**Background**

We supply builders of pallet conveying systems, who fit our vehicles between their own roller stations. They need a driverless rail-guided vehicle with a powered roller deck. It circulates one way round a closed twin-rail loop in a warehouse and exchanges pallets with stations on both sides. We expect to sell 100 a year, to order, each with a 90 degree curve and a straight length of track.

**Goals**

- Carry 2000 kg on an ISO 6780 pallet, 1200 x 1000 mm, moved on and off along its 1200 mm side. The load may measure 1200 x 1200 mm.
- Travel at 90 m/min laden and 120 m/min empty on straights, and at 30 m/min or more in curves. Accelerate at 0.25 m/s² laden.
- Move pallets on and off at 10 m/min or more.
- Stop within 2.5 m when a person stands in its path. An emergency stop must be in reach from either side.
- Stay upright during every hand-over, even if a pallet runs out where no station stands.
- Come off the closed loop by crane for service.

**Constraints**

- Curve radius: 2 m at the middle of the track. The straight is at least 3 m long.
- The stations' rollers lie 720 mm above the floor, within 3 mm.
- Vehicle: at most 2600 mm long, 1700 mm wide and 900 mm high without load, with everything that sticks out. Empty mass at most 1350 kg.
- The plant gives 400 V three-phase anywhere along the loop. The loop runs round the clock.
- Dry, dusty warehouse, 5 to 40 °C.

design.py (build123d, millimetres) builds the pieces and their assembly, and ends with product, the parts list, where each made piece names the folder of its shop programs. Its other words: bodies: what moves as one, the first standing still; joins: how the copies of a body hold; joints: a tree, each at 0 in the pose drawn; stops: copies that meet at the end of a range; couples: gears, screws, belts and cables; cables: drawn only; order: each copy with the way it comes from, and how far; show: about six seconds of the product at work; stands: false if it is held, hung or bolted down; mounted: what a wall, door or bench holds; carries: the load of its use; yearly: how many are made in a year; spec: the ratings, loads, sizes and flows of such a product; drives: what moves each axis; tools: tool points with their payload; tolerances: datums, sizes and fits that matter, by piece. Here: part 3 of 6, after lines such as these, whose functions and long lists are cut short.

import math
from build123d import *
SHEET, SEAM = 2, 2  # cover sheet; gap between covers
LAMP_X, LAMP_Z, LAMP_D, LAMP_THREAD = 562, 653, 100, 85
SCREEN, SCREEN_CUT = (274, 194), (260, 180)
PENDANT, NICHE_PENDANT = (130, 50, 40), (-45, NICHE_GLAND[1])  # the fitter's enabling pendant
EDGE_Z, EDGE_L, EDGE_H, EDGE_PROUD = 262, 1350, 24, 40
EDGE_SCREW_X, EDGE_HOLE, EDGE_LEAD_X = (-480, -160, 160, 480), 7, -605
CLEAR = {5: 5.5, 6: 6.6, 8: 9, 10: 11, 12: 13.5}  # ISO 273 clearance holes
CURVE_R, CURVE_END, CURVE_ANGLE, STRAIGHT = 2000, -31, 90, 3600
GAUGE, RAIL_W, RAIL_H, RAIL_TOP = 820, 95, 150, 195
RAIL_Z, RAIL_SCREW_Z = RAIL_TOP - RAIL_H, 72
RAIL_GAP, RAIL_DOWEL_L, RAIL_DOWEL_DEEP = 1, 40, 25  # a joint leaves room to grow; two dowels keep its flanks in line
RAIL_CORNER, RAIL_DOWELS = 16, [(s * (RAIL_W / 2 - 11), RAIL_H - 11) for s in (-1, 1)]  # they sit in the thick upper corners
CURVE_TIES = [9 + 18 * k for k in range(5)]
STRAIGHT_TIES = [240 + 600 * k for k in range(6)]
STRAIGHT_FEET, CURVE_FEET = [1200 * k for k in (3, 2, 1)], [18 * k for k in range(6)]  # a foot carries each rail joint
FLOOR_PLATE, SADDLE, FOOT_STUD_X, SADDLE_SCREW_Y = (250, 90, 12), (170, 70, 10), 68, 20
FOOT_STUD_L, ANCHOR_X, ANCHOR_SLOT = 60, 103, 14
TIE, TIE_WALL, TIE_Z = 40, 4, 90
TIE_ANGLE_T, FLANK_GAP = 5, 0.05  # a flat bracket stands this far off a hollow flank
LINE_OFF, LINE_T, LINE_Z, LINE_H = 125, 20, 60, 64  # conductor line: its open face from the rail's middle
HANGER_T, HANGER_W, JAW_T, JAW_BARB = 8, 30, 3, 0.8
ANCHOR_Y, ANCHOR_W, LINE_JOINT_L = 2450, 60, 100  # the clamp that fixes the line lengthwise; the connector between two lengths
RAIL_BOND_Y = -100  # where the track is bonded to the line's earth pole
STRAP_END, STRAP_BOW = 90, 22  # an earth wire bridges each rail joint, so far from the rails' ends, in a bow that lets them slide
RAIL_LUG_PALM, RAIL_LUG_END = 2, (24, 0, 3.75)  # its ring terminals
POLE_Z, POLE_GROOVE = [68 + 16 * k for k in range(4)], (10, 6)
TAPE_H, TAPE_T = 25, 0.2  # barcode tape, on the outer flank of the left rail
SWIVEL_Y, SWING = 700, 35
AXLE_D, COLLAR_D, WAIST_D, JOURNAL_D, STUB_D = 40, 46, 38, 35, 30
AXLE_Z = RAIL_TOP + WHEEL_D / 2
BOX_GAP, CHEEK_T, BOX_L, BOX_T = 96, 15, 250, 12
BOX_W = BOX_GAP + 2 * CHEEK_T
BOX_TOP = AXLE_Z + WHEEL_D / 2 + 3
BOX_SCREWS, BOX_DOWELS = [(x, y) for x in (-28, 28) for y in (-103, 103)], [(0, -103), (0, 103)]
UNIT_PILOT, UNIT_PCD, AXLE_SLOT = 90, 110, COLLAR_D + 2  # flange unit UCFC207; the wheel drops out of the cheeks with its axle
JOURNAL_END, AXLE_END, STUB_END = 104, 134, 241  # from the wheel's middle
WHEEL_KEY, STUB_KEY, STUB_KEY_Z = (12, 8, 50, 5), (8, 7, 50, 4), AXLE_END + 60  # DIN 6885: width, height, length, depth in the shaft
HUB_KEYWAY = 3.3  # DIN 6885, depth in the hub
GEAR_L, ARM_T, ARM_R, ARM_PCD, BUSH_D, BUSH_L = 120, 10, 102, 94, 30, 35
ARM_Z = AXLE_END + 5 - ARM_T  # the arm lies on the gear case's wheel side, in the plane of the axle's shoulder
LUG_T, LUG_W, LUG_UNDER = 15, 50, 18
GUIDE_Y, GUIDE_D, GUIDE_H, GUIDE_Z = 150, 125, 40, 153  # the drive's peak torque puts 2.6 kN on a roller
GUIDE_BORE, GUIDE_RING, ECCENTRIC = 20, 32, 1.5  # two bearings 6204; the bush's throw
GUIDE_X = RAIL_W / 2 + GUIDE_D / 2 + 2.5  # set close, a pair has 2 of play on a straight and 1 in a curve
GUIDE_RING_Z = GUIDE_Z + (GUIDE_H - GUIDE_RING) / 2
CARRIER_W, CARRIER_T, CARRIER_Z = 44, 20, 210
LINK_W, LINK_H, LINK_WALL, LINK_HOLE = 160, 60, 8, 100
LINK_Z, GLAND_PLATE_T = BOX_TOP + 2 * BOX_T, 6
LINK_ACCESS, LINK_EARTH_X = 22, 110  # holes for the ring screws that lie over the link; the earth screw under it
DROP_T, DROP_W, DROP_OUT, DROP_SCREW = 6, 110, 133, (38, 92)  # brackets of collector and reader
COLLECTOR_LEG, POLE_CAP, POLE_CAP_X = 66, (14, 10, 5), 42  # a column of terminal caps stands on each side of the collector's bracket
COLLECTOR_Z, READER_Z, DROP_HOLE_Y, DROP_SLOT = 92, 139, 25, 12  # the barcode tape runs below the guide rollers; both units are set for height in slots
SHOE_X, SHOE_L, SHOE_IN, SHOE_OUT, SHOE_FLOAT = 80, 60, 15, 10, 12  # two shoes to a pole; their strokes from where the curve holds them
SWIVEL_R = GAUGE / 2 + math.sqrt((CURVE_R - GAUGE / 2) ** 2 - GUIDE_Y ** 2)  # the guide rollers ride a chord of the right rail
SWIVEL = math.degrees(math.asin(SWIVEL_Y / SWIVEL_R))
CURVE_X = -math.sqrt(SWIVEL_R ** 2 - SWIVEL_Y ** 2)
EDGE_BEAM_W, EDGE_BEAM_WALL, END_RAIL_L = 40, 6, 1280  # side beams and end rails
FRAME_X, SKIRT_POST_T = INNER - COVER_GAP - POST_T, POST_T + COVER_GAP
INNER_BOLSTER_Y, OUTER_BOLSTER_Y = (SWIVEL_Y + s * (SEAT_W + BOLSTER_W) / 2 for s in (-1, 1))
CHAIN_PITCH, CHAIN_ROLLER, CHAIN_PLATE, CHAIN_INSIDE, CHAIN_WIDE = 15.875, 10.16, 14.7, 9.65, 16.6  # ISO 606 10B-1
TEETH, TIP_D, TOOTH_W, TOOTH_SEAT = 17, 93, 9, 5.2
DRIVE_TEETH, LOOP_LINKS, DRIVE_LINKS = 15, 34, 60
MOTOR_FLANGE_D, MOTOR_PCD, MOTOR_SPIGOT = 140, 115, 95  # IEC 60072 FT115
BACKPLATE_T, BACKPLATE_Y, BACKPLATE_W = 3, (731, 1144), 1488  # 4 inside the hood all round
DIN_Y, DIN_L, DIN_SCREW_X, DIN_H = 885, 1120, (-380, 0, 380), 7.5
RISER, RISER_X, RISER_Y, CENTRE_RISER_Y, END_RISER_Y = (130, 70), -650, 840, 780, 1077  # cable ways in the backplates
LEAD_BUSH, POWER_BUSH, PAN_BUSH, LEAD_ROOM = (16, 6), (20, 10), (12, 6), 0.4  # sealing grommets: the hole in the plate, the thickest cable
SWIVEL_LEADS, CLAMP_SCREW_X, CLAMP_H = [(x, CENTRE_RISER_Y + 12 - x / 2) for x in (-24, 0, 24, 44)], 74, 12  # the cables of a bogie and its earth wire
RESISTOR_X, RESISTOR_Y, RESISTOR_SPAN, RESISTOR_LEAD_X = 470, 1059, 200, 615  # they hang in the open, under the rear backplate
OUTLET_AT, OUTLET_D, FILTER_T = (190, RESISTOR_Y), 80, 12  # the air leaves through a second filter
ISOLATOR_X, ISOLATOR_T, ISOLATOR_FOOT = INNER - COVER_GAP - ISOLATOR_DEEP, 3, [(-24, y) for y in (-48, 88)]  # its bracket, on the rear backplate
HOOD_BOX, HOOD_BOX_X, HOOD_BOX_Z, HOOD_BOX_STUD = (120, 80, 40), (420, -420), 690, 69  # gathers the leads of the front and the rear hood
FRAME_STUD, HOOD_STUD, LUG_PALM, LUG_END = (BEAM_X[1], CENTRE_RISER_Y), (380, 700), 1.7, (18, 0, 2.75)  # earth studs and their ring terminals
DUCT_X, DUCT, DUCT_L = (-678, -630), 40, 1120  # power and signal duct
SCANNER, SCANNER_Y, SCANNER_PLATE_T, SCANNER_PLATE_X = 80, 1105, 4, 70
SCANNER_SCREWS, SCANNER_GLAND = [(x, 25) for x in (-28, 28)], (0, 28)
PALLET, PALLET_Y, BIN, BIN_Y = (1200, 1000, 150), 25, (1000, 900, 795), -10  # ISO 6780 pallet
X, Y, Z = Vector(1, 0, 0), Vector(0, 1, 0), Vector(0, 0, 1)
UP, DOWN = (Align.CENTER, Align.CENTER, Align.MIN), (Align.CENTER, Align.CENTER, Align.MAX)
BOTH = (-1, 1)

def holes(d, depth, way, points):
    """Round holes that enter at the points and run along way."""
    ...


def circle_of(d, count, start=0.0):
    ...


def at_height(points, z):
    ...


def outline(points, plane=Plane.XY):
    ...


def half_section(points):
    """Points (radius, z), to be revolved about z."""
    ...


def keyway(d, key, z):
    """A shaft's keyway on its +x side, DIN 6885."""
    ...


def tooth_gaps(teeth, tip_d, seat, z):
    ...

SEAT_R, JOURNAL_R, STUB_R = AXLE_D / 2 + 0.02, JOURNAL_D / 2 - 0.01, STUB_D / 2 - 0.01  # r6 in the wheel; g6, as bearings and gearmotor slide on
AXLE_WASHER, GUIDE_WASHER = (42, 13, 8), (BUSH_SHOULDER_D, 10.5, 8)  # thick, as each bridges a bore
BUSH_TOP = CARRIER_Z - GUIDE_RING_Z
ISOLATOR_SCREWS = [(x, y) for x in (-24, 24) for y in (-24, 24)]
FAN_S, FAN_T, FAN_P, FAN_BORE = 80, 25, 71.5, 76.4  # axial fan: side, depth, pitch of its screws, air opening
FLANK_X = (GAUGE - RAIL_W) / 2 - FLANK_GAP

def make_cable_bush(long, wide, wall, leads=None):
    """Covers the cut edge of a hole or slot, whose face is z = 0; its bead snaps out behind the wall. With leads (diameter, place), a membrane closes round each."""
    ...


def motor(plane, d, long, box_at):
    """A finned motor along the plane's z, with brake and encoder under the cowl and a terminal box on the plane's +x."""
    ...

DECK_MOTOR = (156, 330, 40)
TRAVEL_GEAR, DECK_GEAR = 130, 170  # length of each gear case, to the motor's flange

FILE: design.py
def make_travel_gearmotor_shaft():
    with BuildPart() as shaft:
        Cylinder(22.5, GEAR_L)
        Cylinder(40, 40)
        Cylinder(STUB_D / 2, GEAR_L, mode=Mode.SUBTRACT)
        Box(STUB_D / 2 + HUB_KEYWAY, STUB_KEY[0], GEAR_L, align=(Align.MIN, Align.CENTER, Align.CENTER), mode=Mode.SUBTRACT)
    return shaft.part


DRIVE_KEY, DRIVE_KEY_Z, DRIVE_BORE = (8, 7, 50, 4), 34.5, 30  # 85 MPa on its flank at the rated 140 N m


def make_deck_gearmotor():
    """Origin on the flange's face; the shaft points along +z."""
    with BuildPart() as case:
        Cylinder(MOTOR_FLANGE_D / 2, 14, align=DOWN)
        Cylinder(MOTOR_SPIGOT / 2 - 0.02, 3, align=UP)
        Cylinder(45, 35, align=DOWN)
        with BuildSketch(Plane.XY.offset(-35)):
            RectangleRounded(140, 140, 25)
        extrude(amount=35 - DECK_GEAR)
        motor(Plane((0, 0, -DECK_GEAR), x_dir=-Y, z_dir=-Z), *DECK_MOTOR)
        holes(DRIVE_BORE + 0.2, 55, -Z, [(0, 0, 3)])
        holes(80.2, 20.2, -Z, [(0, 0, -44.9)])
        holes(8, 14, -Z, at_height(circle_of(MOTOR_PCD, 4, 45), 0))
    return case.part


def make_deck_gearmotor_shaft():
    with BuildPart() as shaft:
        with Locations((0, 0, -45)):
            Cylinder(DRIVE_BORE / 2, 108, align=UP)
            Cylinder(40, 20, align=DOWN)
        extrude(keyway(DRIVE_BORE, DRIVE_KEY, DRIVE_KEY_Z), DRIVE_BORE / 2, mode=Mode.SUBTRACT)
    return shaft.part


def make_drive_sprocket():  # 10B-1, 15 teeth
    bore, hub = DRIVE_BORE / 2, DRIVE_KEY[2] - 4.55
    with BuildPart() as sprocket:
        revolve(half_section([(bore, -4.55), (33.7, -4.55), (41.6, -2.5), (41.6, 2.5), (33.7, 4.55), (28.5, 4.55), (28.5, hub), (bore, hub)]), Axis.Z)
        extrude(tooth_gaps(DRIVE_TEETH, 83.2, TOOTH_SEAT, 0), 4.55, both=True, mode=Mode.SUBTRACT)
        Box(bore + HUB_KEYWAY, DRIVE_KEY[0], 2 * DRIVE_KEY[2], align=(Align.MIN, Align.CENTER, Align.CENTER), mode=Mode.SUBTRACT)
        for way in (X, Y):
            holes(6, 29, way, [(0, 0, 15)])
    return sprocket.part


def make_chain(pins):
    with BuildPart() as chain:
        with BuildSketch(Plane.XY.offset(CHAIN_INSIDE / 2)):
            for a, b in zip(pins, pins[1:] + pins[:1]):
                with Locations(Plane((a + b) / 2, x_dir=b - a, z_dir=Z).location):
                    Rectangle((b - a).length, 0.7 * CHAIN_PLATE)
            with Locations(*pins):
                Circle(CHAIN_PLATE / 2)
        extrude(amount=(CHAIN_WIDE - CHAIN_INSIDE) / 2)
        mirror(about=Plane.XY)
        with Locations(*pins):
            Cylinder(CHAIN_ROLLER / 2 - 0.1, CHAIN_INSIDE)
    return chain.part


# ---------------------------------------------------------------- collector, sensors and controls

COLLECTOR_R = SWIVEL_R - (GAUGE + BOX_W) / 2 - DROP_OUT  # its back, from the curve's centre
BAR_R = CURVE_R - GAUGE / 2 - LINE_OFF + POLE_GROOVE[0]  # the copper bars
HEAD_Z = (12, 44)  # the floating head, from the collector's back
STEMS = [(s * 20, 0) for s in BOTH]


def make_collector():
    """Origin on its back, +z toward the conductor line, y up; the head rides up and down in its T-slot, between two springs."""
    with BuildPart() as base:
        Box(100, 96, HEAD_Z[0], align=UP)
        with Locations((0, 0, 3)):
            Box(36, 40 + 2 * SHOE_FLOAT, 5, align=UP, mode=Mode.SUBTRACT)
            Box(22, 40 + 2 * SHOE_FLOAT, HEAD_Z[0], align=UP, mode=Mode.SUBTRACT)
        holes(6, HEAD_Z[0], Z, [(s * DROP_HOLE_Y, 0, 0) for s in BOTH])
    return base.part


def make_collector_cap():
    with BuildPart() as cap:
        Box(*POLE_CAP, align=DOWN)
        chamfer(cap.edges().group_by(Axis.Z)[0], 1)
    return cap.part


def make_collector_head():
    stems = [(x, z - COLLECTOR_Z) for x, _ in STEMS for z in POLE_Z]
    with BuildPart() as head:
        with Locations((0, 0, 3.1)):
            Box(35.8, 40, 4.8, align=UP)
            Box(21.8, 40, HEAD_Z[0], align=UP)
        with Locations((0, 0, HEAD_Z[1])):
            Box(76, 68, HEAD_Z[1] - HEAD_Z[0], align=DOWN)
        holes(8.2, 2, -Z, at_height(stems, HEAD_Z[1]))
        holes(10.2, SHOE_IN + SHOE_OUT + 3, -Z, at_height(stems, HEAD_Z[1] - 2))
    return head.part


def make_collector_shoes():
    """One pole: a sprung yoke with a shoe ahead and one behind. Each shoe swivels; it is drawn fast, as the curve sets it"""
    yoke, swivel = HEAD_Z[1] + SHOE_IN, math.degrees(math.asin(SHOE_X / BAR_R))
    with BuildPart() as shoes:
        with Locations((0, 0, yoke)):
            Box(2 * SHOE_X + 8, 10, 6, align=UP)
            with Locations(*STEMS):
                Cylinder(4, SHOE_IN + SHOE_OUT + 2, align=DOWN)
                with Locations((0, 0, -SHOE_IN - SHOE_OUT - 2)):
                    Cylinder(5, 3, align=DOWN)
        with Locations(*[Pos(0, 0, -COLLECTOR_R) * Rot(0, s * swivel, 0) * Pos(0, 0, math.sqrt(BAR_R ** 2 - (SHOE_L / 2) ** 2)) for s in BOTH]):
            Box(SHOE_L, POLE_GROOVE[1] - 1.5, 17, align=DOWN)
            with Locations((0, 0, -16)):  # the holder, which leaves 6 for wear
                Box(SHOE_L + 4, 9, 7, align=DOWN)
    return shoes.part


def make_barcode_reader():
    with BuildPart() as reader:
        Box(100, 48, 50, align=UP)
        fillet(reader.edges().filter_by(Axis.Z), 5)
        with Locations((0, 0, 50)):
            Box(64, 24, 2, align=DOWN, mode=Mode.SUBTRACT)  # window
        holes(6, 14, Z, [(s * DROP_HOLE_Y, 0, 0) for s in BOTH])
    return reader.part


def make_scanner():
    """Hangs head down from z = 0."""
    with BuildPart() as scanner:
        with BuildSketch():
            RectangleRounded(SCANNER, SCANNER, 8)
        extrude(amount=-33)
        with Locations((0, 0, -33)):
            Cone(26, 33, 32, align=DOWN)
        with Locations(SCANNER_GLAND):
            Cylinder(7, 14, align=UP)
        holes(6, 12, -Z, at_height(SCANNER_SCREWS, 0))
    return scanner.part


def make_safety_edge():
    """Origin on its back; +z points forward."""
    with BuildPart() as edge:
        Box(EDGE_L, EDGE_H, EDGE_PROUD, align=UP)
        fillet(edge.edges().filter_by(Axis.X).group_by(Axis.Z)[-1], EDGE_H / 2 - 1)
        with Locations((EDGE_LEAD_X, 0)):
            Cylinder(5, 16, align=DOWN)  # sleeve of the cable
        holes(5, 15, Z, [(x, 0, 0) for x in EDGE_SCREW_X])
    return edge.part


def barrel(head_d, head_h, thread, long):
    """A round unit for a panel hole: the head on z = 0, the thread behind it."""
    with BuildPart() as unit:
        Cylinder(head_d / 2, head_h, align=UP)
        fillet(unit.edges().group_by(Axis.Z)[-1], min(head_h, head_d / 4) * 0.6)
        Cylinder(thread / 2, long, align=DOWN)
    return unit.part


LAMP, EYE, LASER, AERIAL, LOCK = (LAMP_D, 4, LAMP_THREAD, 36), (24, 12, 18, 40), (40, 20, 30, 50), (22, 140, 12, 16), (36, 12, 22, 48)
DOCK_SENSOR = (22, 8, 18, 40)


def make_pendant():
    """Origin on the magnet in its back; the cable leaves on +x. Its buttons are drawn as part of the case"""
    long, wide, high = PENDANT
    with BuildPart() as pendant:
        Box(*PENDANT, align=UP)
        fillet(pendant.edges().filter_by(Axis.X), 10)
        with Locations((-long / 2 + 22, 0, high)):
            Cylinder(15, 16, align=UP)  # stop button
        with Locations(*[(x, 0, high) for x in (0, 26)]):
            Cylinder(8, 3, align=UP)  # forward and back
        with Locations((long / 4, wide / 2, high / 2)):
            Box(50, 8, 16)  # enabling switch
    return pendant.part


def make_lock():
    with BuildPart() as lock:
        add(barrel(*LOCK))
        holes(18, 3, -Z, [(0, 0, LOCK[1])])
        with Locations((0, 0, LOCK[1])):
            Box(8, 8, 4, align=DOWN)  # the square that the key turns
    return lock.part


def make_lock_tongue():
    with BuildPart() as tongue:
        with BuildSketch(Plane.XY.offset(-SHEET - SKIRT_POST_T - EDGE_BEAM_W)):
            with Locations((0, 21)):
                SlotOverall(62, 20, rotation=90)
        extrude(amount=-4)
        chamfer(tongue.edges().group_by(Axis.Z)[-1], 2.5)  # the ramp that draws the skirt in
        with Locations((0, 0, -LOCK[3])):
            Cylinder(6, 10, align=DOWN)
    return tongue.part


def make_touch_screen():
    with BuildPart() as screen:
        with BuildSketch():
            RectangleRounded(*SCREEN, 5)
        extrude(amount=4)
        with Locations((0, 0, 4)):
            Box(222, 140, 1, align=DOWN, mode=Mode.SUBTRACT)
        with BuildSketch():
            RectangleRounded(SCREEN_CUT[0] - 1, SCREEN_CUT[1] - 1, 3)
        extrude(amount=-36)
    return screen.part


def make_screen_clamp():
    with BuildPart() as frame:
        with BuildSketch(Plane.XY.offset(-SHEET)):
            RectangleRounded(SCREEN[0] + 4, SCREEN[1] + 4, 5)
            RectangleRounded(SCREEN_CUT[0] - 1, SCREEN_CUT[1] - 1, 3, mode=Mode.SUBTRACT)
        extrude(amount=-14)
    return frame.part


def make_isolator_plate():
    """The panel's face is z = 0."""
    with BuildPart() as plate:
        with BuildSketch():
            RectangleRounded(64, 64, 3)
        extrude(amount=6)
        holes(10, 6, Z, [(0, 0, 0)])
        holes(4.2, 6, Z, at_height(ISOLATOR_SCREWS, 0))
        holes(8.2, 2.5, -Z, at_height(ISOLATOR_SCREWS, 6))
    return plate.part


def make_isolator_knob():
    with BuildPart() as knob:
        with Locations((0, 0, 6.2)):
            Cylinder(32, 22, align=UP)
            fillet(knob.edges().group_by(Axis.Z)[-1], 3)
            Cylinder(3.9, 14 + ISOLATOR_T, align=DOWN)
        with BuildSketch(Plane.XY.offset(28.2)):
            SlotOverall(54, 11, rotation=90)
        extrude(amount=15, taper=3)
    return knob.part


ISOLATOR_PANEL = SHEET + ISOLATOR_T  # cup and bracket


def make_isolator():
    with BuildPart() as body:
        with BuildSketch(Plane.XY.offset(-ISOLATOR_PANEL)):
            RectangleRounded(58, 58, 4)
        extrude(amount=-48)
        with Locations(*[(x, y, z - ISOLATOR_PANEL) for x in (-29, 29) for y in (-14.5, 14.5) for z in (-28, -41)]):
            Box(9, 11, 10, mode=Mode.SUBTRACT)  # terminals
        holes(8, 6.5, -Z, [(0, 0, -ISOLATOR_PANEL)])
        holes(4, 12, -Z, at_height(ISOLATOR_SCREWS, -ISOLATOR_PANEL))
    return body.part


BOX_ENTRIES, SOCKET, PLUG_L = [16 * k for k in range(-3, 4)], (56, 26), 55


def make_hood_box():
    """Origin on its back, y up. It has a row of cable entries above and below, and a keyed socket in its lid."""
    wide, high, deep = HOOD_BOX
    with BuildPart() as box:
        Box(2 * HOOD_BOX_STUD + 18, high / 2, 3, align=UP)
        with BuildSketch():
            RectangleRounded(wide, high, 5)
        extrude(amount=deep)
        with Locations((0, 0, deep)):
            Box(SOCKET[0] + 0.4, SOCKET[1] + 0.4, 12, align=DOWN, mode=Mode.SUBTRACT)
            with Locations((SOCKET[0] / 4, SOCKET[1] / 2)):
                Box(4.4, 6.4, 12, align=DOWN, mode=Mode.SUBTRACT)  # keyway
        for s in BOTH:
            holes(7, 4, Y * -s, [(x, s * high / 2, deep / 2) for x in BOX_ENTRIES])
        holes(CLEAR[8], 3, Z, [(s * HOOD_BOX_STUD, 0, 0) for s in BOTH])  # they clear the collars of two weld studs
    return box.part


def make_hood_plug():
    """Origin on the lid of its box."""
    with BuildPart() as plug:
        Box(*SOCKET, 11.5, align=DOWN)
        with Locations((SOCKET[0] / 4, SOCKET[1] / 2)):
            Box(4, 6, 11.5, align=DOWN)  # key
        with BuildSketch():
            RectangleRounded(SOCKET[0] + 10, SOCKET[1] + 10, 5)
        extrude(amount=PLUG_L - 15)
        with Locations(*[(s * 14, 0, PLUG_L) for s in BOTH]):
            Cylinder(10, 15, align=DOWN)  # cable glands
    return plug.part


def make_fan_frame():
    """The air leaves through z = 0, toward -z."""
    with BuildPart() as frame:
        with BuildSketch(Plane.XY, Plane.XY.offset(FAN_T - 4)):
            RectangleRounded(FAN_S, FAN_S, 3.5)
        extrude(amount=4)
        Cylinder(FAN_S / 2 - 0.2, FAN_T, align=UP)
        holes(FAN_BORE, FAN_T, Z, [(0, 0, 0)])
        Cylinder(17.5, 3, align=UP)  # the motor's base, on four struts
        with PolarLocations(0, 2, angular_range=180):
            Box(FAN_BORE + 1, 4, 3, align=UP)
        holes(4.3, FAN_T, Z, [(s * FAN_P / 2, t * FAN_P / 2, 0) for s in BOTH for t in BOTH])
    return frame.part


def make_fan_rotor():
    with BuildPart() as rotor:
        with Locations((0, 0, 3.1)):
            Cylinder(17.5, FAN_T - 4, align=UP)
        with Locations((0, 0, FAN_T / 2 + 1.5)), PolarLocations(25, 7):
            Box(20, 22, 1.2, rotation=(50, 0, 0))  # flat blades
    return rotor.part


def make_fan_filter():
    """Clips on the fan's inlet; frame and mat are drawn as one"""
    with BuildPart() as guard:
        with BuildSketch():
            RectangleRounded(FAN_S, FAN_S, 3.5)
        extrude(amount=FILTER_T)
        with Locations((0, 0, FILTER_T)), GridLocations(FAN_S / 2 - 1, FAN_S / 2 - 1, 2, 2):
            Box(FAN_S / 2 - 4, FAN_S / 2 - 4, 2, align=DOWN, mode=Mode.SUBTRACT)
    return guard.part


def make_outlet_filter():
    """Snaps into the backplate; frame and mat are drawn as one"""
    with BuildPart() as vent:
        add(make_cable_bush(OUTLET_D, OUTLET_D, BACKPLATE_T))
        Cylinder(OUTLET_D / 2 + 2, FILTER_T, align=UP)
        holes(OUTLET_D - 4, 2, -Z, [(0, 0, FILTER_T)])
    return vent.part


def make_din_rail():  # EN 60715, 35 x 7.5
    half = [(13.5, 0), (13.5, DIN_H - 1), (17.5, DIN_H - 1), (17.5, DIN_H), (12.5, DIN_H), (12.5, 1)]
    with BuildPart() as rail:
        extrude(outline(half + [(-y, z) for y, z in half[::-1]], Plane.YZ), DIN_L / 2, both=True)
        holes(CLEAR[5], 1, Z, [(x, 0, 0) for x in DIN_SCREW_X])
    return rail.part


TERMINAL_Z = 30  # wire entries of a unit, above the backplate


def make_din_unit(wide, long, high, poles, fins=0):
    """A unit that snaps on the DIN rail, with a row of wire entries at each end. Origin under the rail."""
    catch = [(17.6, DIN_H), (17.6, DIN_H - 1.05), (17, DIN_H - 1.05), (17.6, 3), (19, 3), (19, DIN_H)]
    with BuildPart() as unit:
        with Locations((0, 0, DIN_H)):
            Box(wide, long, 0.65 * high, align=UP)
            Box(wide, long - 36, high, align=UP)
        for s in BOTH:
            extrude(outline([(s * y, z) for y, z in catch], Plane.YZ), min(wide / 2, 15), both=True)
            holes(5, 4, Y * -s, [((k - (poles - 1) / 2) * wide / poles, s * long / 2, TERMINAL_Z) for k in range(poles)])
        with Locations((0, 0, DIN_H + high)):
            Box(0.7 * wide, 0.25 * long, 1.5, align=DOWN, mode=Mode.SUBTRACT)  # display or lever
        if fins:
            with Locations(*[(0, s * long / 2, DIN_H + 0.45 * high) for s in BOTH]), GridLocations(wide / (fins + 1), 0, fins, 1):
                Box(4, 12, 0.3 * high, mode=Mode.SUBTRACT)
    return unit.part


def make_braking_resistor():
    with BuildPart() as resistor:
        Box(RESISTOR_SPAN + 16, 60, 3, align=UP)
        Box(RESISTOR_SPAN - 24, 60, 30, align=UP)
        with Locations((0, 0, 30)), GridLocations(0, 9, 1, 6):
            Box(RESISTOR_SPAN, 4, 3, align=DOWN, mode=Mode.SUBTRACT)
        holes(CLEAR[5], 3, Z, [(s * RESISTOR_SPAN / 2, 0, 0) for s in BOTH])
    return resistor.part


def make_cable_clamp():
    """Grips and seals the cables that come up from a bogie. Origin as for the backplate."""
    with BuildPart() as clamp:
        with BuildSketch():
            with Locations((0, CENTRE_RISER_Y + 2)):
                RectangleRounded(2 * CLAMP_SCREW_X + 18, 62, 6)
        extrude(amount=CLAMP_H)
        for d, place in zip((10, 10, 10, 4), SWIVEL_LEADS):  # the rubber inserts, which close on thinner cables too, are drawn as part of it
            holes(d + LEAD_ROOM, CLAMP_H, Z, [(*place, 0)])
        holes(CLEAR[5], CLAMP_H, Z, [(s * CLAMP_SCREW_X, CENTRE_RISER_Y, 0) for s in BOTH])
    return clamp.part


def make_duct():
    """Origin on its back, which lies under the frame; the openings below take the driver."""
    with BuildPart() as duct:
        Box(DUCT, DUCT_L, DUCT, align=DOWN)
        with Locations((0, 0, -2)):
            Box(DUCT - 4, DUCT_L, DUCT - 4, align=DOWN, mode=Mode.SUBTRACT)
        holes(CLEAR[6], 2, -Z, [(0, e * INNER_BOLSTER_Y, 0) for e in BOTH])
        holes(20, 2, Z, [(0, e * INNER_BOLSTER_Y, -DUCT) for e in BOTH])
    return duct.part


# ---------------------------------------------------------------- bought parts of the track, and the load

def line_section(face_x):
    """Four grooves, open toward -x, each with a copper bar for its floor."""
    with BuildSketch(Plane.XZ) as section:
        with Locations((face_x, LINE_Z)):
            Rectangle(LINE_T, LINE_H, align=Align.MIN)
        with Locations(*[(face_x, z) for z in POLE_Z]):
            Rectangle(*POLE_GROOVE, align=(Align.MIN, Align.CENTER), mode=Mode.SUBTRACT)
    return section.sketch


def make_curved_conductor_line():
    with BuildPart() as line:
        revolve(line_section(CURVE_R - GAUGE / 2 - LINE_OFF), Axis.Z, CURVE_ANGLE)
    return line.part


def make_straight_conductor_line():
    with BuildPart() as line:
        extrude(line_section(-GAUGE / 2 - LINE_OFF), STRAIGHT, dir=-Y)
    return line.part


def tape_section():
    """On the left rail's outer flank, at the reader's height. Origin at the curve's centre."""
    with BuildSketch(Plane.XZ) as section:
        with Locations((CURVE_R + (GAUGE + RAIL_W) / 2, READER_Z)):
            Rectangle(TAPE_T, TAPE_H, align=(Align.MIN, Align.CENTER))
    return section.sketch


def make_curved_barcode_tape():
    with BuildPart() as tape:
        revolve(tape_section(), Axis.Z, CURVE_ANGLE)
    return tape.part


def make_straight_barcode_tape():
    with BuildPart() as tape:
        extrude(tape_section(), STRAIGHT, dir=-Y)
    return tape.part


def clip_section(back, face, spine):
    """Two sprung jaws that reach over and under the line, whose back and face lie at these x; a barb on each snaps in front of it."""
    low, high, jaw = LINE_Z, LINE_Z + LINE_H, face + 0.1
    lower, upper = ([(back, z), (jaw, z), (jaw, z + s * JAW_BARB), (jaw + 0.5, z + s * JAW_BARB), (jaw + 3, z - s * 0.5), (jaw + 3, z - s * JAW_T), (spine, z - s * JAW_T)]
                    for z, s in ((low, 1), (high, -1)))
    return lower + upper[::-1]


def line_hanger(wide):
    """Origin on the floor under the rail's flank; +x points away from the rail. A pad above and below the screw backs the line."""
    face = LINE_OFF - RAIL_W / 2 - FLANK_GAP
    back = face - LINE_T
    with BuildPart() as hanger:
        extrude(outline(clip_section(back, face, 0), Plane.XZ), wide / 2, both=True)
        with Locations((HANGER_T, 0, LINE_Z + 4)):
            Box(back - HANGER_T, wide, LINE_H - 20, align=(Align.MIN, Align.CENTER, Align.MIN), mode=Mode.SUBTRACT)
        holes(CLEAR[8], HANGER_T, X, [(0, 0, RAIL_SCREW_Z)])
    return hanger.part

def make_line_joint():
    """Spans the ends of the curved and the straight line. Origin at the curve's centre."""
    face = CURVE_R - GAUGE / 2 - LINE_OFF
    section = outline([(face - x, z) for x, z in clip_section(-LINE_T, 0, -LINE_T - HANGER_T)], Plane.XZ)
    with BuildPart() as joint:
        extrude(section, LINE_JOINT_L / 2, dir=-Y)
        revolve(section, Axis.Z, math.degrees(LINE_JOINT_L / 2 / face))
    return joint.part


def make_pallet():
    long, wide, high = PALLET
    runner, deck = 100, 45
    with BuildPart() as pallet:
        with GridLocations(0, (wide - runner) / 2, 1, 3):
            Box(long, runner, 25, align=UP)
            with GridLocations((long - 40) / 3, 0, 4, 1):
                Box(40, runner, high - deck, align=UP)
        with Locations((0, 0, high)):
            Box(long, wide, deck, align=DOWN)
            with GridLocations(100, 0, 11, 1):
                Box(20, wide - 80, deck, align=DOWN, mode=Mode.SUBTRACT)
    return pallet.part


def make_bin():
    long, wide, high = BIN
    leg, rim, sheet, set_back = 85, 50, 3, 18
    with BuildPart() as tub:
        with Locations((0, 0, leg)):
            Box(long - 2 * set_back, wide - 2 * set_back, high - leg, align=UP)
        with Locations((0, 0, leg), (0, 0, high - rim)):
            Box(long - 8, wide - 8, rim, align=UP)
        with GridLocations(long - 80, wide - 60, 2, 2):
            Box(80, 60, high, align=UP)
        with Locations((0, 0, 308)):  # the upper panels of the two sides lap over the lower ones
            Box(long - 16, wide - 60, high - 308, align=UP)
        with Locations((0, 0, leg)):
            Box(long - 12, 30, 308 - leg, align=UP)
        with Locations((0, 0, leg + rim)):
            Box(long - 2 * (set_back + sheet), wide - 2 * (set_back + sheet), high, align=UP, mode=Mode.SUBTRACT)
    return tub.part


# ---------------------------------------------------------------- catalogue units; a panel's face is z = 0


FLANGE_BEARING_UNIT_A = 135  # diameter of the flange
FLANGE_BEARING_UNIT_W = 84  # hub diameter at the flange
FLANGE_BEARING_UNIT_PILOT_H = 8  # height of the pilot
FLANGE_BEARING_UNIT_HOLE = 14  # bolt hole
FLANGE_BEARING_UNIT_G = 9  # flange thickness
FLANGE_BEARING_UNIT_HUB = 26  # height of the housing
FLANGE_BEARING_UNIT_I = 11  # height of the bearing's middle
FLANGE_BEARING_UNIT_SEAT = 72  # ball seat of the insert
FLANGE_BEARING_UNIT_B = 42.9  # inner ring's length
FLANGE_BEARING_UNIT_SHORT = 17.5  # inner ring from the middle to its short end
FLANGE_BEARING_UNIT_BO = 19  # insert's outer ring width
FLANGE_BEARING_UNIT_RIM = 46.8  # inner ring's outside
FLANGE_BEARING_UNIT_GRUB = 8  # two grub screws, 120 degrees apart
FLANGE_BEARING_UNIT_END = 6.5  # grub screws from the long end
GRUB_WAYS = [X.rotate(Axis.Z, turn) for turn in (-100, 20)]
GRUB_Z = FLANGE_BEARING_UNIT_I - FLANGE_BEARING_UNIT_SHORT + FLANGE_BEARING_UNIT_B - FLANGE_BEARING_UNIT_END


def make_flange_bearing_unit_housing():
    pilot, foot, hub = UNIT_PILOT / 2 - 0.02, -FLANGE_BEARING_UNIT_PILOT_H, FLANGE_BEARING_UNIT_W / 2
    with BuildPart() as housing:
        revolve(half_section([(0, foot), (pilot - 1, foot), (pilot, foot + 1), (pilot, 0), (FLANGE_BEARING_UNIT_A / 2, 0), (FLANGE_BEARING_UNIT_A / 2, FLANGE_BEARING_UNIT_G),
                              (hub, FLANGE_BEARING_UNIT_G), (hub - 2, FLANGE_BEARING_UNIT_HUB), (0, FLANGE_BEARING_UNIT_HUB)]), Axis.Z)
        with Locations(Pos(0, 0, (FLANGE_BEARING_UNIT_G + FLANGE_BEARING_UNIT_HUB) / 2) * Rot(90, 0, 0)):  # the grease nipple
            Cylinder(3.5, hub + 4, align=UP)
            Cylinder(2.2, hub + 8, align=UP)
        with Locations((0, 0, FLANGE_BEARING_UNIT_I)):
            Sphere(FLANGE_BEARING_UNIT_SEAT / 2 + 0.05, mode=Mode.SUBTRACT)  # the insert swivels in this seat
            Box(FLANGE_BEARING_UNIT_SEAT + 0.2, FLANGE_BEARING_UNIT_BO + 0.6, FLANGE_BEARING_UNIT_HUB, align=DOWN, mode=Mode.SUBTRACT)  # and goes in here, turned on edge
        holes(FLANGE_BEARING_UNIT_HOLE, FLANGE_BEARING_UNIT_G, Z, at_height(circle_of(UNIT_PCD, 4, 45), 0))
    return housing.part


def make_flange_bearing_unit_outer_ring():
    with BuildPart() as ring:
        Sphere(FLANGE_BEARING_UNIT_SEAT / 2)
        Cylinder(FLANGE_BEARING_UNIT_SEAT, FLANGE_BEARING_UNIT_BO, mode=Mode.INTERSECT)
        Cylinder(FLANGE_BEARING_UNIT_RIM / 2 + 0.05, FLANGE_BEARING_UNIT_BO, mode=Mode.SUBTRACT)
        with Locations((0, 0, -FLANGE_BEARING_UNIT_BO / 2), (0, 0, FLANGE_BEARING_UNIT_BO / 2)):
            Cylinder(0.2 * FLANGE_BEARING_UNIT_RIM + 0.3 * FLANGE_BEARING_UNIT_SEAT, 2.4, mode=Mode.SUBTRACT)  # the seals lie a little deep
    return Pos(0, 0, FLANGE_BEARING_UNIT_I) * ring.part


def make_flange_bearing_unit_inner_ring():
    with BuildPart() as ring:
        with Locations((0, 0, FLANGE_BEARING_UNIT_I - FLANGE_BEARING_UNIT_SHORT)):
            Cylinder(FLANGE_BEARING_UNIT_RIM / 2, FLANGE_BEARING_UNIT_B, align=UP)
        chamfer(ring.edges().filter_by(GeomType.CIRCLE), 0.6)
        Cylinder(JOURNAL_D / 2, 3 * FLANGE_BEARING_UNIT_B, mode=Mode.SUBTRACT)
        for way in GRUB_WAYS:
            holes(FLANGE_BEARING_UNIT_GRUB, FLANGE_BEARING_UNIT_RIM, way, [Z * GRUB_Z])
    return ring.part


EMERGENCY_STOP_D = 22  # threaded body in the hole
EMERGENCY_STOP_COLLAR = 29.5  # collar diameter
EMERGENCY_STOP_COLLAR_H = 11  # collar height
EMERGENCY_STOP_HEAD = 40  # mushroom head diameter
EMERGENCY_STOP_HEAD_H = 19  # head height
EMERGENCY_STOP_RISE = 39  # head's top above the panel, without a key
EMERGENCY_STOP_TRAVEL = 5  # travel to the latch
EMERGENCY_STOP_KEY_D = 0  # lock barrel in the head, 0 for twist release
EMERGENCY_STOP_PANEL = 2  # panel thickness that it is drawn for
EMERGENCY_STOP_MAX_PANEL = 5  # thickest panel
EMERGENCY_STOP_NUT = 29  # fixing ring diameter
EMERGENCY_STOP_NUT_H = 6  # fixing ring height
EMERGENCY_STOP_DEEP = 47  # depth behind the panel's front, without solder tabs
EMERGENCY_STOP_BLOCK_W = 10  # width of one contact block
EMERGENCY_STOP_BLOCK_L = 38  # length of the contact blocks
EMERGENCY_STOP_BLOCKS = 2  # contact blocks side by side
EMERGENCY_STOP_SCREW = 5.5  # head of a terminal screw, turned from behind (0: solder tabs)
EMERGENCY_STOP_TERM_W = 0  # solder tab's width (0: screw terminals)
EMERGENCY_STOP_TERM_T = 0  # solder tab's thickness
EMERGENCY_STOP_TERM_L = 0  # solder tab's length


def make_emergency_stop_body():
    with BuildPart() as body:
        Cylinder(EMERGENCY_STOP_COLLAR / 2, EMERGENCY_STOP_COLLAR_H, align=(Align.CENTER, Align.CENTER, Align.MIN))
        fillet(body.edges().group_by(Axis.Z)[-1], 1.2)
        Cylinder(EMERGENCY_STOP_D / 2, EMERGENCY_STOP_MAX_PANEL + EMERGENCY_STOP_NUT_H + 2, rotation=(180, 0, 0), align=(Align.CENTER, Align.CENTER, Align.MIN))
        with Locations((0, 0, EMERGENCY_STOP_COLLAR_H)):
            Cylinder(0.41 * EMERGENCY_STOP_D + 0.15, 2 * EMERGENCY_STOP_TRAVEL + 2, mode=Mode.SUBTRACT)  # the head's stem slides here
    return body.part


def make_emergency_stop_head():
    with BuildPart() as head:
        with Locations((0, 0, EMERGENCY_STOP_RISE - EMERGENCY_STOP_HEAD_H / 2)):
            Cylinder(EMERGENCY_STOP_HEAD / 2, EMERGENCY_STOP_HEAD_H)
        fillet(head.edges().group_by(Axis.Z)[-1], 0.5 * EMERGENCY_STOP_HEAD_H)
        fillet(head.edges().group_by(Axis.Z)[0], 1.5)
        with Locations((0, 0, EMERGENCY_STOP_COLLAR_H - 0.8)):
            Cylinder(0.41 * EMERGENCY_STOP_D, EMERGENCY_STOP_RISE - EMERGENCY_STOP_COLLAR_H - 2, align=(Align.CENTER, Align.CENTER, Align.MIN))
        if EMERGENCY_STOP_KEY_D:
            with Locations((0, 0, EMERGENCY_STOP_RISE - 1)):
                Cylinder(EMERGENCY_STOP_KEY_D / 2, 5, align=(Align.CENTER, Align.CENTER, Align.MIN))
            with Locations((0, 0, EMERGENCY_STOP_RISE + 4)):
                Box(2, 0.55 * EMERGENCY_STOP_KEY_D, 6, mode=Mode.SUBTRACT)  # keyway
        else:
            with BuildSketch(Plane.XY.offset(EMERGENCY_STOP_RISE)):  # arrows that show the way to turn
                for a in (0, 120, 240):
                    SlotArc(CenterArc((0, 0), 0.19 * EMERGENCY_STOP_HEAD, a, 60), 0.035 * EMERGENCY_STOP_HEAD)
                    with Locations(Location((0.19 * EMERGENCY_STOP_HEAD * math.cos(math.radians(a)), 0.19 * EMERGENCY_STOP_HEAD * math.sin(math.radians(a)), 0), (0, 0, a + 30))):
                        RegularPolygon(0.07 * EMERGENCY_STOP_HEAD, 3)
            extrude(amount=-0.7, mode=Mode.SUBTRACT)
    return head.part


def make_emergency_stop_nut():
    with BuildPart() as nut:
        with Locations((0, 0, -EMERGENCY_STOP_PANEL - EMERGENCY_STOP_NUT_H / 2)):
            Cylinder(EMERGENCY_STOP_NUT / 2, EMERGENCY_STOP_NUT_H)
            with PolarLocations(EMERGENCY_STOP_NUT / 2, 12):
                Cylinder(0.05 * EMERGENCY_STOP_NUT, EMERGENCY_STOP_NUT_H, mode=Mode.SUBTRACT)
            Cylinder(EMERGENCY_STOP_D / 2, EMERGENCY_STOP_NUT_H, mode=Mode.SUBTRACT)
    return nut.part


def make_emergency_stop_contacts():
    top = -EMERGENCY_STOP_MAX_PANEL - EMERGENCY_STOP_NUT_H - 2
    with BuildPart() as contacts:
        with Locations((0, 0, top - 3)):
            Box(EMERGENCY_STOP_COLLAR, EMERGENCY_STOP_COLLAR, 6)  # coupling on the body's end
        fillet(contacts.edges().filter_by(Axis.Z), 2)
        with Locations((0, 0, (top - 6 - EMERGENCY_STOP_DEEP) / 2)):
            with GridLocations(EMERGENCY_STOP_BLOCK_W, 0, EMERGENCY_STOP_BLOCKS, 1):
                Box(EMERGENCY_STOP_BLOCK_W - 0.3, EMERGENCY_STOP_BLOCK_L, EMERGENCY_STOP_DEEP + top - 6)
        if EMERGENCY_STOP_SCREW:
            with GridLocations(EMERGENCY_STOP_BLOCK_W, EMERGENCY_STOP_BLOCK_L, EMERGENCY_STOP_BLOCKS, 2):
                with Locations((0, 0, 8 - EMERGENCY_STOP_DEEP)):
                    Box(4.5, 12, 4.5, mode=Mode.SUBTRACT)  # the wire goes in at the block's end
            with GridLocations(EMERGENCY_STOP_BLOCK_W, EMERGENCY_STOP_BLOCK_L - 10, EMERGENCY_STOP_BLOCKS, 2):
                with Locations((0, 0, -EMERGENCY_STOP_DEEP)):
                    Cylinder(EMERGENCY_STOP_SCREW / 2 + 0.5, 6, mode=Mode.SUBTRACT)
                with Locations((0, 0, 2.2 - EMERGENCY_STOP_DEEP)):
                    Cylinder(EMERGENCY_STOP_SCREW / 2, 2.4)  # terminal screw, sunk
                with Locations((0, 0, 1 - EMERGENCY_STOP_DEEP)):
                    Box(EMERGENCY_STOP_SCREW, 1, 1.6, mode=Mode.SUBTRACT)
        else:
            with Locations((0, 0, -EMERGENCY_STOP_DEEP - EMERGENCY_STOP_TERM_L / 2)):
                with GridLocations(EMERGENCY_STOP_BLOCK_W, EMERGENCY_STOP_BLOCK_L - 1.6 * EMERGENCY_STOP_TERM_W, EMERGENCY_STOP_BLOCKS, 2):
                    Box(EMERGENCY_STOP_TERM_W, EMERGENCY_STOP_TERM_T, EMERGENCY_STOP_TERM_L)
    return contacts.part


KEY_SELECTOR_SWITCH_BEZEL = 30  # bezel diameter
KEY_SELECTOR_SWITCH_RIM = 9  # bezel height above the panel
KEY_SELECTOR_SWITCH_FACE = 19  # diameter of the turning part in the bezel
KEY_SELECTOR_SWITCH_TALL = 42  # highest point above the panel
KEY_SELECTOR_SWITCH_DRAWN = 0  # pointer as drawn, left of upright
KEY_SELECTOR_SWITCH_PANEL = 2  # panel thickness that the nut is drawn for
KEY_SELECTOR_SWITCH_BLOCKS = 2  # contact blocks, side by side
KEY_SELECTOR_SWITCH_DEPTH = 45  # depth behind the panel's front, without wires


def make_key_selector_switch_head():
    with BuildPart() as head:
        with Locations((0, 0, KEY_SELECTOR_SWITCH_RIM / 2)):
            Cylinder(KEY_SELECTOR_SWITCH_BEZEL / 2, KEY_SELECTOR_SWITCH_RIM)
        chamfer(head.edges().group_by(Axis.Z)[-1], 1.5)
        with Locations((0, 0, -8)):
            Cylinder(11, 16)  # M22 barrel through the panel
        with Locations((0, 11.5, -0.4 * KEY_SELECTOR_SWITCH_PANEL)):
            Box(3, 2.4, 0.8 * KEY_SELECTOR_SWITCH_PANEL)  # lug that sits in the hole's notch
        with Locations((0, 0, KEY_SELECTOR_SWITCH_RIM / 2 + 1)):
            Cylinder(KEY_SELECTOR_SWITCH_FACE / 2 + 0.15, KEY_SELECTOR_SWITCH_RIM - 2, mode=Mode.SUBTRACT)  # pocket for the turning part
        with Locations((0, 0, -9)):
            Cylinder(8, 14, mode=Mode.SUBTRACT)
        with Locations((0, 11, -14)):
            Box(4, 4, 4, mode=Mode.SUBTRACT)  # keyway for the carrier's nose
    return head.part


def make_key_selector_switch_nut():
    with BuildPart() as nut:
        with Locations((0, 0, -KEY_SELECTOR_SWITCH_PANEL - 2.5)):
            Cylinder(14.3, 5)
            Cylinder(11, 5, mode=Mode.SUBTRACT)
            with PolarLocations(14.6, 12):
                Cylinder(1.2, 5, mode=Mode.SUBTRACT)  # grips for the ring spanner
    return nut.part


def make_key_selector_switch_lock():
    with BuildPart() as lock:
        with Locations((0, 0, KEY_SELECTOR_SWITCH_RIM / 2 + 1.75)):
            Cylinder(KEY_SELECTOR_SWITCH_FACE / 2, KEY_SELECTOR_SWITCH_RIM - 0.5)
        chamfer(lock.edges().group_by(Axis.Z)[-1], 0.6)
        with Locations((0, 0, (KEY_SELECTOR_SWITCH_RIM + KEY_SELECTOR_SWITCH_TALL) / 2 - 6)):
            Box(2, 8, KEY_SELECTOR_SWITCH_TALL - KEY_SELECTOR_SWITCH_RIM - 12)  # the key's blade
        with BuildSketch(Plane.YZ):
            with Locations((0, KEY_SELECTOR_SWITCH_TALL - 10)):
                RectangleRounded(24, 20, 7)
            with Locations((0, KEY_SELECTOR_SWITCH_TALL - 5)):
                Circle(2.5, mode=Mode.SUBTRACT)  # for a key ring
        extrude(amount=1, both=True)
    return lock.part.rotate(Axis.Z, KEY_SELECTOR_SWITCH_DRAWN)


def make_key_selector_switch_contacts():
    deep = KEY_SELECTOR_SWITCH_DEPTH - 20
    with BuildPart() as block:
        with Locations((0, 0, -16)):
            Box(30, 34, 8)  # carrier, clamped on the barrel
        with Locations((0, 0, -14)):
            Cylinder(11.05, 4, mode=Mode.SUBTRACT)
        with Locations((0, 11.1, -14)):
            Box(3.9, 4, 4)  # nose
        with Locations((0, 0, -20 - deep / 2)):
            with GridLocations(20, 1, KEY_SELECTOR_SWITCH_BLOCKS, 1):
                Box(9.8, 40, deep)
        with Locations((0, 0, -KEY_SELECTOR_SWITCH_DEPTH)):
            with GridLocations(20, 30, KEY_SELECTOR_SWITCH_BLOCKS, 2):
                Cylinder(3.3, 8, mode=Mode.SUBTRACT)
        with Locations((0, 0, -KEY_SELECTOR_SWITCH_DEPTH + 3)):
            with GridLocations(20, 30, KEY_SELECTOR_SWITCH_BLOCKS, 2):
                Cylinder(2.9, 2)  # terminal screws
                with Locations((0, 0, -1)):
                    Box(5, 0.8, 1.2, mode=Mode.SUBTRACT)
        with Locations((0, 0, -KEY_SELECTOR_SWITCH_DEPTH + 8)):
            with GridLocations(20, 40, KEY_SELECTOR_SWITCH_BLOCKS, 2):
                Box(5, 8, 4, mode=Mode.SUBTRACT)  # wire entries
    return block.part


INDUSTRIAL_PUSH_BUTTON_BEZEL = 29.5  # bezel diameter
INDUSTRIAL_PUSH_BUTTON_BEZEL_H = 11  # bezel height
INDUSTRIAL_PUSH_BUTTON_THREAD = 22  # barrel thread, major diameter
INDUSTRIAL_PUSH_BUTTON_BUTTON = 22.5  # button diameter
INDUSTRIAL_PUSH_BUTTON_RAISE = 0  # button's top above the bezel
INDUSTRIAL_PUSH_BUTTON_TRAVEL = 4  # button travel
INDUSTRIAL_PUSH_BUTTON_PANEL = 2  # panel thickness for which the nut is drawn
INDUSTRIAL_PUSH_BUTTON_BLOCKS = [-10]  # x of each contact block's middle
INDUSTRIAL_PUSH_BUTTON_BLOCK_L = 40  # contact block length, along y
INDUSTRIAL_PUSH_BUTTON_DEPTH = 52  # depth behind the panel's front


def make_industrial_push_button_barrel():
    with BuildPart() as barrel:
        with Locations((0, 0, INDUSTRIAL_PUSH_BUTTON_BEZEL_H / 2)):
            Cylinder(INDUSTRIAL_PUSH_BUTTON_BEZEL / 2, INDUSTRIAL_PUSH_BUTTON_BEZEL_H)
        chamfer(barrel.edges().sort_by(Axis.Z)[-1], 2.2)
        with Locations((0, 0, -9)):
            Cylinder(INDUSTRIAL_PUSH_BUTTON_THREAD / 2, 18)
        with Locations((0, 0, 1)):
            Cylinder(INDUSTRIAL_PUSH_BUTTON_BUTTON / 2 + 0.15, 20, align=(Align.CENTER, Align.CENTER, Align.MIN), mode=Mode.SUBTRACT)
        with Locations((0, INDUSTRIAL_PUSH_BUTTON_THREAD / 2, -0.8)):
            Box(3, 2.4, 1.6)  # key for the notch in the panel
    return barrel.part


def make_industrial_push_button_button():
    with BuildPart() as button:
        with Locations((0, 0, 1.2 + INDUSTRIAL_PUSH_BUTTON_TRAVEL)):
            Cylinder(INDUSTRIAL_PUSH_BUTTON_BUTTON / 2, INDUSTRIAL_PUSH_BUTTON_BEZEL_H + INDUSTRIAL_PUSH_BUTTON_RAISE - 1.2 - INDUSTRIAL_PUSH_BUTTON_TRAVEL, align=(Align.CENTER, Align.CENTER, Align.MIN))
        fillet(button.edges().sort_by(Axis.Z)[-1], 0.8)
    return button.part


def make_industrial_push_button_nut():
    with BuildPart() as nut:
        with BuildSketch(Plane.XY.offset(-INDUSTRIAL_PUSH_BUTTON_PANEL)):
            Circle(14)
            with PolarLocations(14, 12):
                Circle(1, mode=Mode.SUBTRACT)  # grips for the ring spanner
            Circle(INDUSTRIAL_PUSH_BUTTON_THREAD / 2 + 0.05, mode=Mode.SUBTRACT)
        extrude(amount=-5)
    return nut.part


def make_industrial_push_button_blocks():
    with BuildPart() as blocks:
        with BuildSketch(Plane.XY.offset(-14)):
            RectangleRounded(30, INDUSTRIAL_PUSH_BUTTON_BLOCK_L, 2)  # collar that clips on the barrel
        extrude(amount=-10)
        with Locations((0, 0, -14)):
            Cylinder(INDUSTRIAL_PUSH_BUTTON_THREAD / 2 + 0.05, 8, mode=Mode.SUBTRACT)
        with Locations(*[(x, 0, -12 - INDUSTRIAL_PUSH_BUTTON_DEPTH / 2) for x in INDUSTRIAL_PUSH_BUTTON_BLOCKS]):
            Box(9.6, INDUSTRIAL_PUSH_BUTTON_BLOCK_L - 2, INDUSTRIAL_PUSH_BUTTON_DEPTH - 24)
        with Locations(*[(x, s * (INDUSTRIAL_PUSH_BUTTON_BLOCK_L / 2 - 6), -INDUSTRIAL_PUSH_BUTTON_DEPTH) for x in INDUSTRIAL_PUSH_BUTTON_BLOCKS for s in (-1, 1)]):
            Cylinder(3.3, 8, mode=Mode.SUBTRACT)  # terminal screws
        with Locations(*[(x, s * (INDUSTRIAL_PUSH_BUTTON_BLOCK_L / 2 - 6), -INDUSTRIAL_PUSH_BUTTON_DEPTH + 3) for x in INDUSTRIAL_PUSH_BUTTON_BLOCKS for s in (-1, 1)]):
            Cylinder(2.8, 2.4)
            Box(6, 0.8, 1.2, align=(Align.CENTER, Align.CENTER, Align.MAX), mode=Mode.SUBTRACT)
    return blocks.part


# ---------------------------------------------------------------- places

def seat(origin, z_dir, x_dir=None):
    return Plane(origin, x_dir=x_dir, z_dir=z_dir).location


def each(*levels):
    """Every place of each list, within every place of the list before it."""
    places = [Location()]
    for level in levels:
        places = [a * b for a in places for b in (level if isinstance(level, list) else [level])]
    return places


def spots(points, z=0.0):
    return [Pos(x, y, z) for x, y in points]


HALF_TURN, QUARTER_TURN, FLIP = Rot(0, 0, 180), Rot(0, 0, 90), Rot(180, 0, 0)
ENDS = [HALF_TURN, Location()]  # front and rear, for what is drawn at the rear
AT = {}

# Track
TRACK = Pos(CURVE_X, 0) * Rot(0, 0, CURVE_END)
TIES = each(TRACK, [Pos(CURVE_R, -along) for along in STRAIGHT_TIES] + [Rot(0, 0, a) * Pos(CURVE_R, 0) for a in CURVE_TIES])
AT["Straight rail"], AT["Outer straight rail"] = ([TRACK * Pos(CURVE_R + s * GAUGE / 2, 0, RAIL_Z)] for s in BOTH)
AT["Inner curved rail"] = AT["Outer curved rail"] = [TRACK * Pos(0, 0, RAIL_Z)]
FEET = each(TRACK, [Pos(CURVE_R, -along) for along in STRAIGHT_FEET] + [Rot(0, 0, a) * Pos(CURVE_R, 0) for a in CURVE_FEET], [Pos(s * GAUGE / 2, 0) for s in BOTH])
SADDLE_Z, STUDS = RAIL_Z - SADDLE[2], each(FEET, [Pos(s * FOOT_STUD_X, 0) for s in BOTH])
AT["Floor plate"], AT["Saddle"] = FEET, each(FEET, Pos(0, 0, SADDLE_Z))
AT["Foot stud"], AT["Levelling nut"], AT["Saddle nut"] = (each(STUDS, at) for at in (Pos(0, 0, FOOT_STUD_L), Pos(0, 0, SADDLE_Z) * FLIP, Pos(0, 0, RAIL_Z)))
SADDLE_HOLES = [each(AT["Saddle"][rail::2], [Pos(0, e * SADDLE_SCREW_Y) * FLIP for e in BOTH]) for rail in (0, 1)]
JOINT_HOLE = 2 * len(STRAIGHT_FEET)  # under the straight's near end, which is free to slide; the loop goes on past both far ends
AT["Saddle screw"] = [at for length in (slice(1, JOINT_HOLE), slice(JOINT_HOLE + 1, -1)) for rail in SADDLE_HOLES for at in rail[length]]
AT["Rail dowel"] = each(AT["Straight rail"] + AT["Outer straight rail"], [seat((x, -RAIL_GAP - RAIL_DOWEL_L / 2, z), Y) for x, z in RAIL_DOWELS])
AT["Track tie"] = each(TIES, Pos(0, 0, TIE_Z + TIE / 2))
AT["Tie bracket"] = each(TIES, [Location(), HALF_TURN], Pos(-FLANK_X, 0, TIE_Z))
AT["Rail screw"] = each(AT["Tie bracket"], seat((TIE_ANGLE_T, 0, RAIL_SCREW_Z - TIE_Z), X))
FLANK = HALF_TURN * Pos((GAUGE + RAIL_W) / 2 + FLANK_GAP, 0)
AT["Line hanger"], AT["Line anchor"] = each(TIES, FLANK), [TRACK * Pos(CURVE_R, -ANCHOR_Y) * FLANK]
AT["Hanger screw"], AT["Anchor screw"] = (each(AT[clip], seat((HANGER_T, 0, RAIL_SCREW_Z), X)) for clip in ("Line hanger", "Line anchor"))
AT["Rail lug"] = each(TRACK, [  # to the line's earth pole; then on the straight's and on the curve's side of both joints
    seat((CURVE_R - (GAUGE + RAIL_W) / 2, RAIL_BOND_Y, RAIL_SCREW_Z), -X, -Y),
    *[seat((CURVE_R + s * (GAUGE - RAIL_W) / 2, -STRAP_END, RAIL_SCREW_Z), X * -s, Y) for s in BOTH],
    *[Rot(0, 0, math.degrees(STRAP_END / (CURVE_R + s * GAUGE / 2))) * seat((CURVE_R + s * FLANK_X, 0, RAIL_SCREW_Z), X * -s, -Y) for s in BOTH]])
AT["Rail earth screw"] = each(AT["Rail lug"], Pos(0, 0, RAIL_LUG_PALM))
AT["Curved conductor line"], AT["Line joint"], AT["Straight conductor line"] = [TRACK], [TRACK], [TRACK * Pos(CURVE_R, 0)]
AT["Curved barcode tape"] = AT["Straight barcode tape"] = [TRACK]

# Bogies: front, then rear; on each the driven right wheel, then the idler
BOGIES = [Pos(0, e * SWIVEL_Y) * Rot(0, 0, e * SWIVEL) for e in BOTH]
BOXES = each(BOGIES, [Pos(s * GAUGE / 2, 0) for s in BOTH])
AXLES = each(BOGIES, [seat((s * GAUGE / 2, 0, AXLE_Z), X * -s, Z) for s in BOTH])  # z inboard, x up
DRIVEN = AXLES[::2]
AT["Cross link"] = [bogie * end * Pos(0, 0, LINK_Z + LINK_H / 2) for bogie, end in zip(BOGIES, ENDS)]
AT["Link bush"] = each(AT["Cross link"], [FLIP, Location()], Pos(0, 0, LINK_H / 2))
AT["Bogie lug"] = each(AT["Cross link"], Pos(LINK_EARTH_X, 0, -LINK_H / 2) * HALF_TURN * FLIP)
AT["Bogie earth screw"] = each(AT["Bogie lug"], Pos(0, 0, LUG_PALM))
LINK_END = seat(((GAUGE + BOX_W) / 2, 0, LINK_Z + LINK_H / 2), X, Y)
AT["Gland plate"], AT["Link plug"] = ([bogie * end * LINK_END for bogie, end in zip(BOGIES, ends)] for ends in (ENDS[::-1], ENDS))
AT["Cable gland"] = each(AT["Gland plate"], Pos(0, 0, GLAND_PLATE_T))
AT["Ring plate"] = each(BOGIES, Pos(0, 0, LINK_Z + LINK_H))
AT["Link pad"] = each(BOXES, Pos(0, 0, BOX_TOP + BOX_T))
AT["Torque lug"] = each(DRIVEN, seat((ARM_R, 0, ARM_Z + (ARM_T - BUSH_L - LUG_T) / 2), Z, -Y))
AT["Box top"] = each(BOXES, Pos(0, 0, BOX_TOP))
AT["Box cheek"] = each(BOXES, [seat((s * (BOX_GAP + CHEEK_T) / 2, 0, AXLE_Z), X * s, Y * s) for s in BOTH])
AT["Roller carrier"] = each(BOXES, [Location(), HALF_TURN], Pos(0, -GUIDE_Y, CARRIER_Z))
AT["Box dowel"] = each(BOXES, spots(BOX_DOWELS, BOX_TOP))
AT["Box screw"] = each(BOXES, spots(BOX_SCREWS, LINK_Z))
AT["Wheel core"] = AT["Wheel tread"] = AXLES
AT["Driven axle"], AT["Idler axle"] = DRIVEN, AXLES[1::2]
AT["Wheel key"] = each(AXLES, seat((AXLE_D / 2 - WHEEL_KEY[3], 0, 0), X, Z))
AT["Flange unit housing"] = AT["Flange unit outer ring"] = AT["Flange unit inner ring"] = each(AXLES, [FLIP, Location()], Pos(0, 0, BOX_W / 2))
AT["Flange unit bolt"] = each(AT["Flange unit housing"], spots(circle_of(UNIT_PCD, 4, 45), FLANGE_BEARING_UNIT_G))
AT["Bearing set screw"] = each(AT["Flange unit inner ring"], [seat(way * (JOURNAL_R + FLANGE_BEARING_UNIT_GRUB) + Z * GRUB_Z, way) for way in GRUB_WAYS])
AT["Stub key"] = each(DRIVEN, seat((STUB_D / 2 - STUB_KEY[3], 0, STUB_KEY_Z), X, Z))
AT["Travel gearmotor shaft"] = each(DRIVEN, Pos(0, 0, AXLE_END + GEAR_L / 2))
AT["Travel gearmotor"] = [shaft * end for shaft, end in zip(AT["Travel gearmotor shaft"], ENDS)]  # the motors point to the middle
AT["Axle washer"] = each(DRIVEN, Pos(0, 0, AXLE_END + GEAR_L))
AT["Axle screw"] = each(AT["Axle washer"], Pos(0, 0, AXLE_WASHER[2]))
AT["Torque arm"] = each(DRIVEN, Pos(0, 0, ARM_Z))
AT["Arm screw"] = each(AT["Torque arm"], spots(circle_of(ARM_PCD, 4, 45)), FLIP)
AT["Torque bush"] = each(AT["Torque arm"], Pos(ARM_R, 0, ARM_T / 2))
AT["Torque screw"] = each(AT["Torque bush"], Pos(0, 0, BUSH_L / 2))
GUIDE_PINS = each(AT["Roller carrier"], [Location(), HALF_TURN], Pos(GUIDE_X, 0, GUIDE_RING_Z - CARRIER_Z))
SET_CLOSE = [k // 4 % 2 == 0 for k in range(len(GUIDE_PINS))]  # on the driven rail; on the other the bushes are turned out
AT["Eccentric bush"] = [pin * (Location() if close else HALF_TURN) * Pos(-ECCENTRIC, 0) for pin, close in zip(GUIDE_PINS, SET_CLOSE)]
AT["Guide roller"] = AT["Guide roller inner ring"] = AT["Eccentric bush"]
AT["Guide screw"], AT["Guide washer"] = each(GUIDE_PINS, Pos(0, 0, BUSH_TOP + CARRIER_T)), each(AT["Eccentric bush"], FLIP)
INBOARD = [k for k, close in enumerate(SET_CLOSE) if (k % 4 in (0, 3)) == close]
UNDER_WASHERS = each(AT["Guide washer"], Pos(0, 0, GUIDE_WASHER[2]))
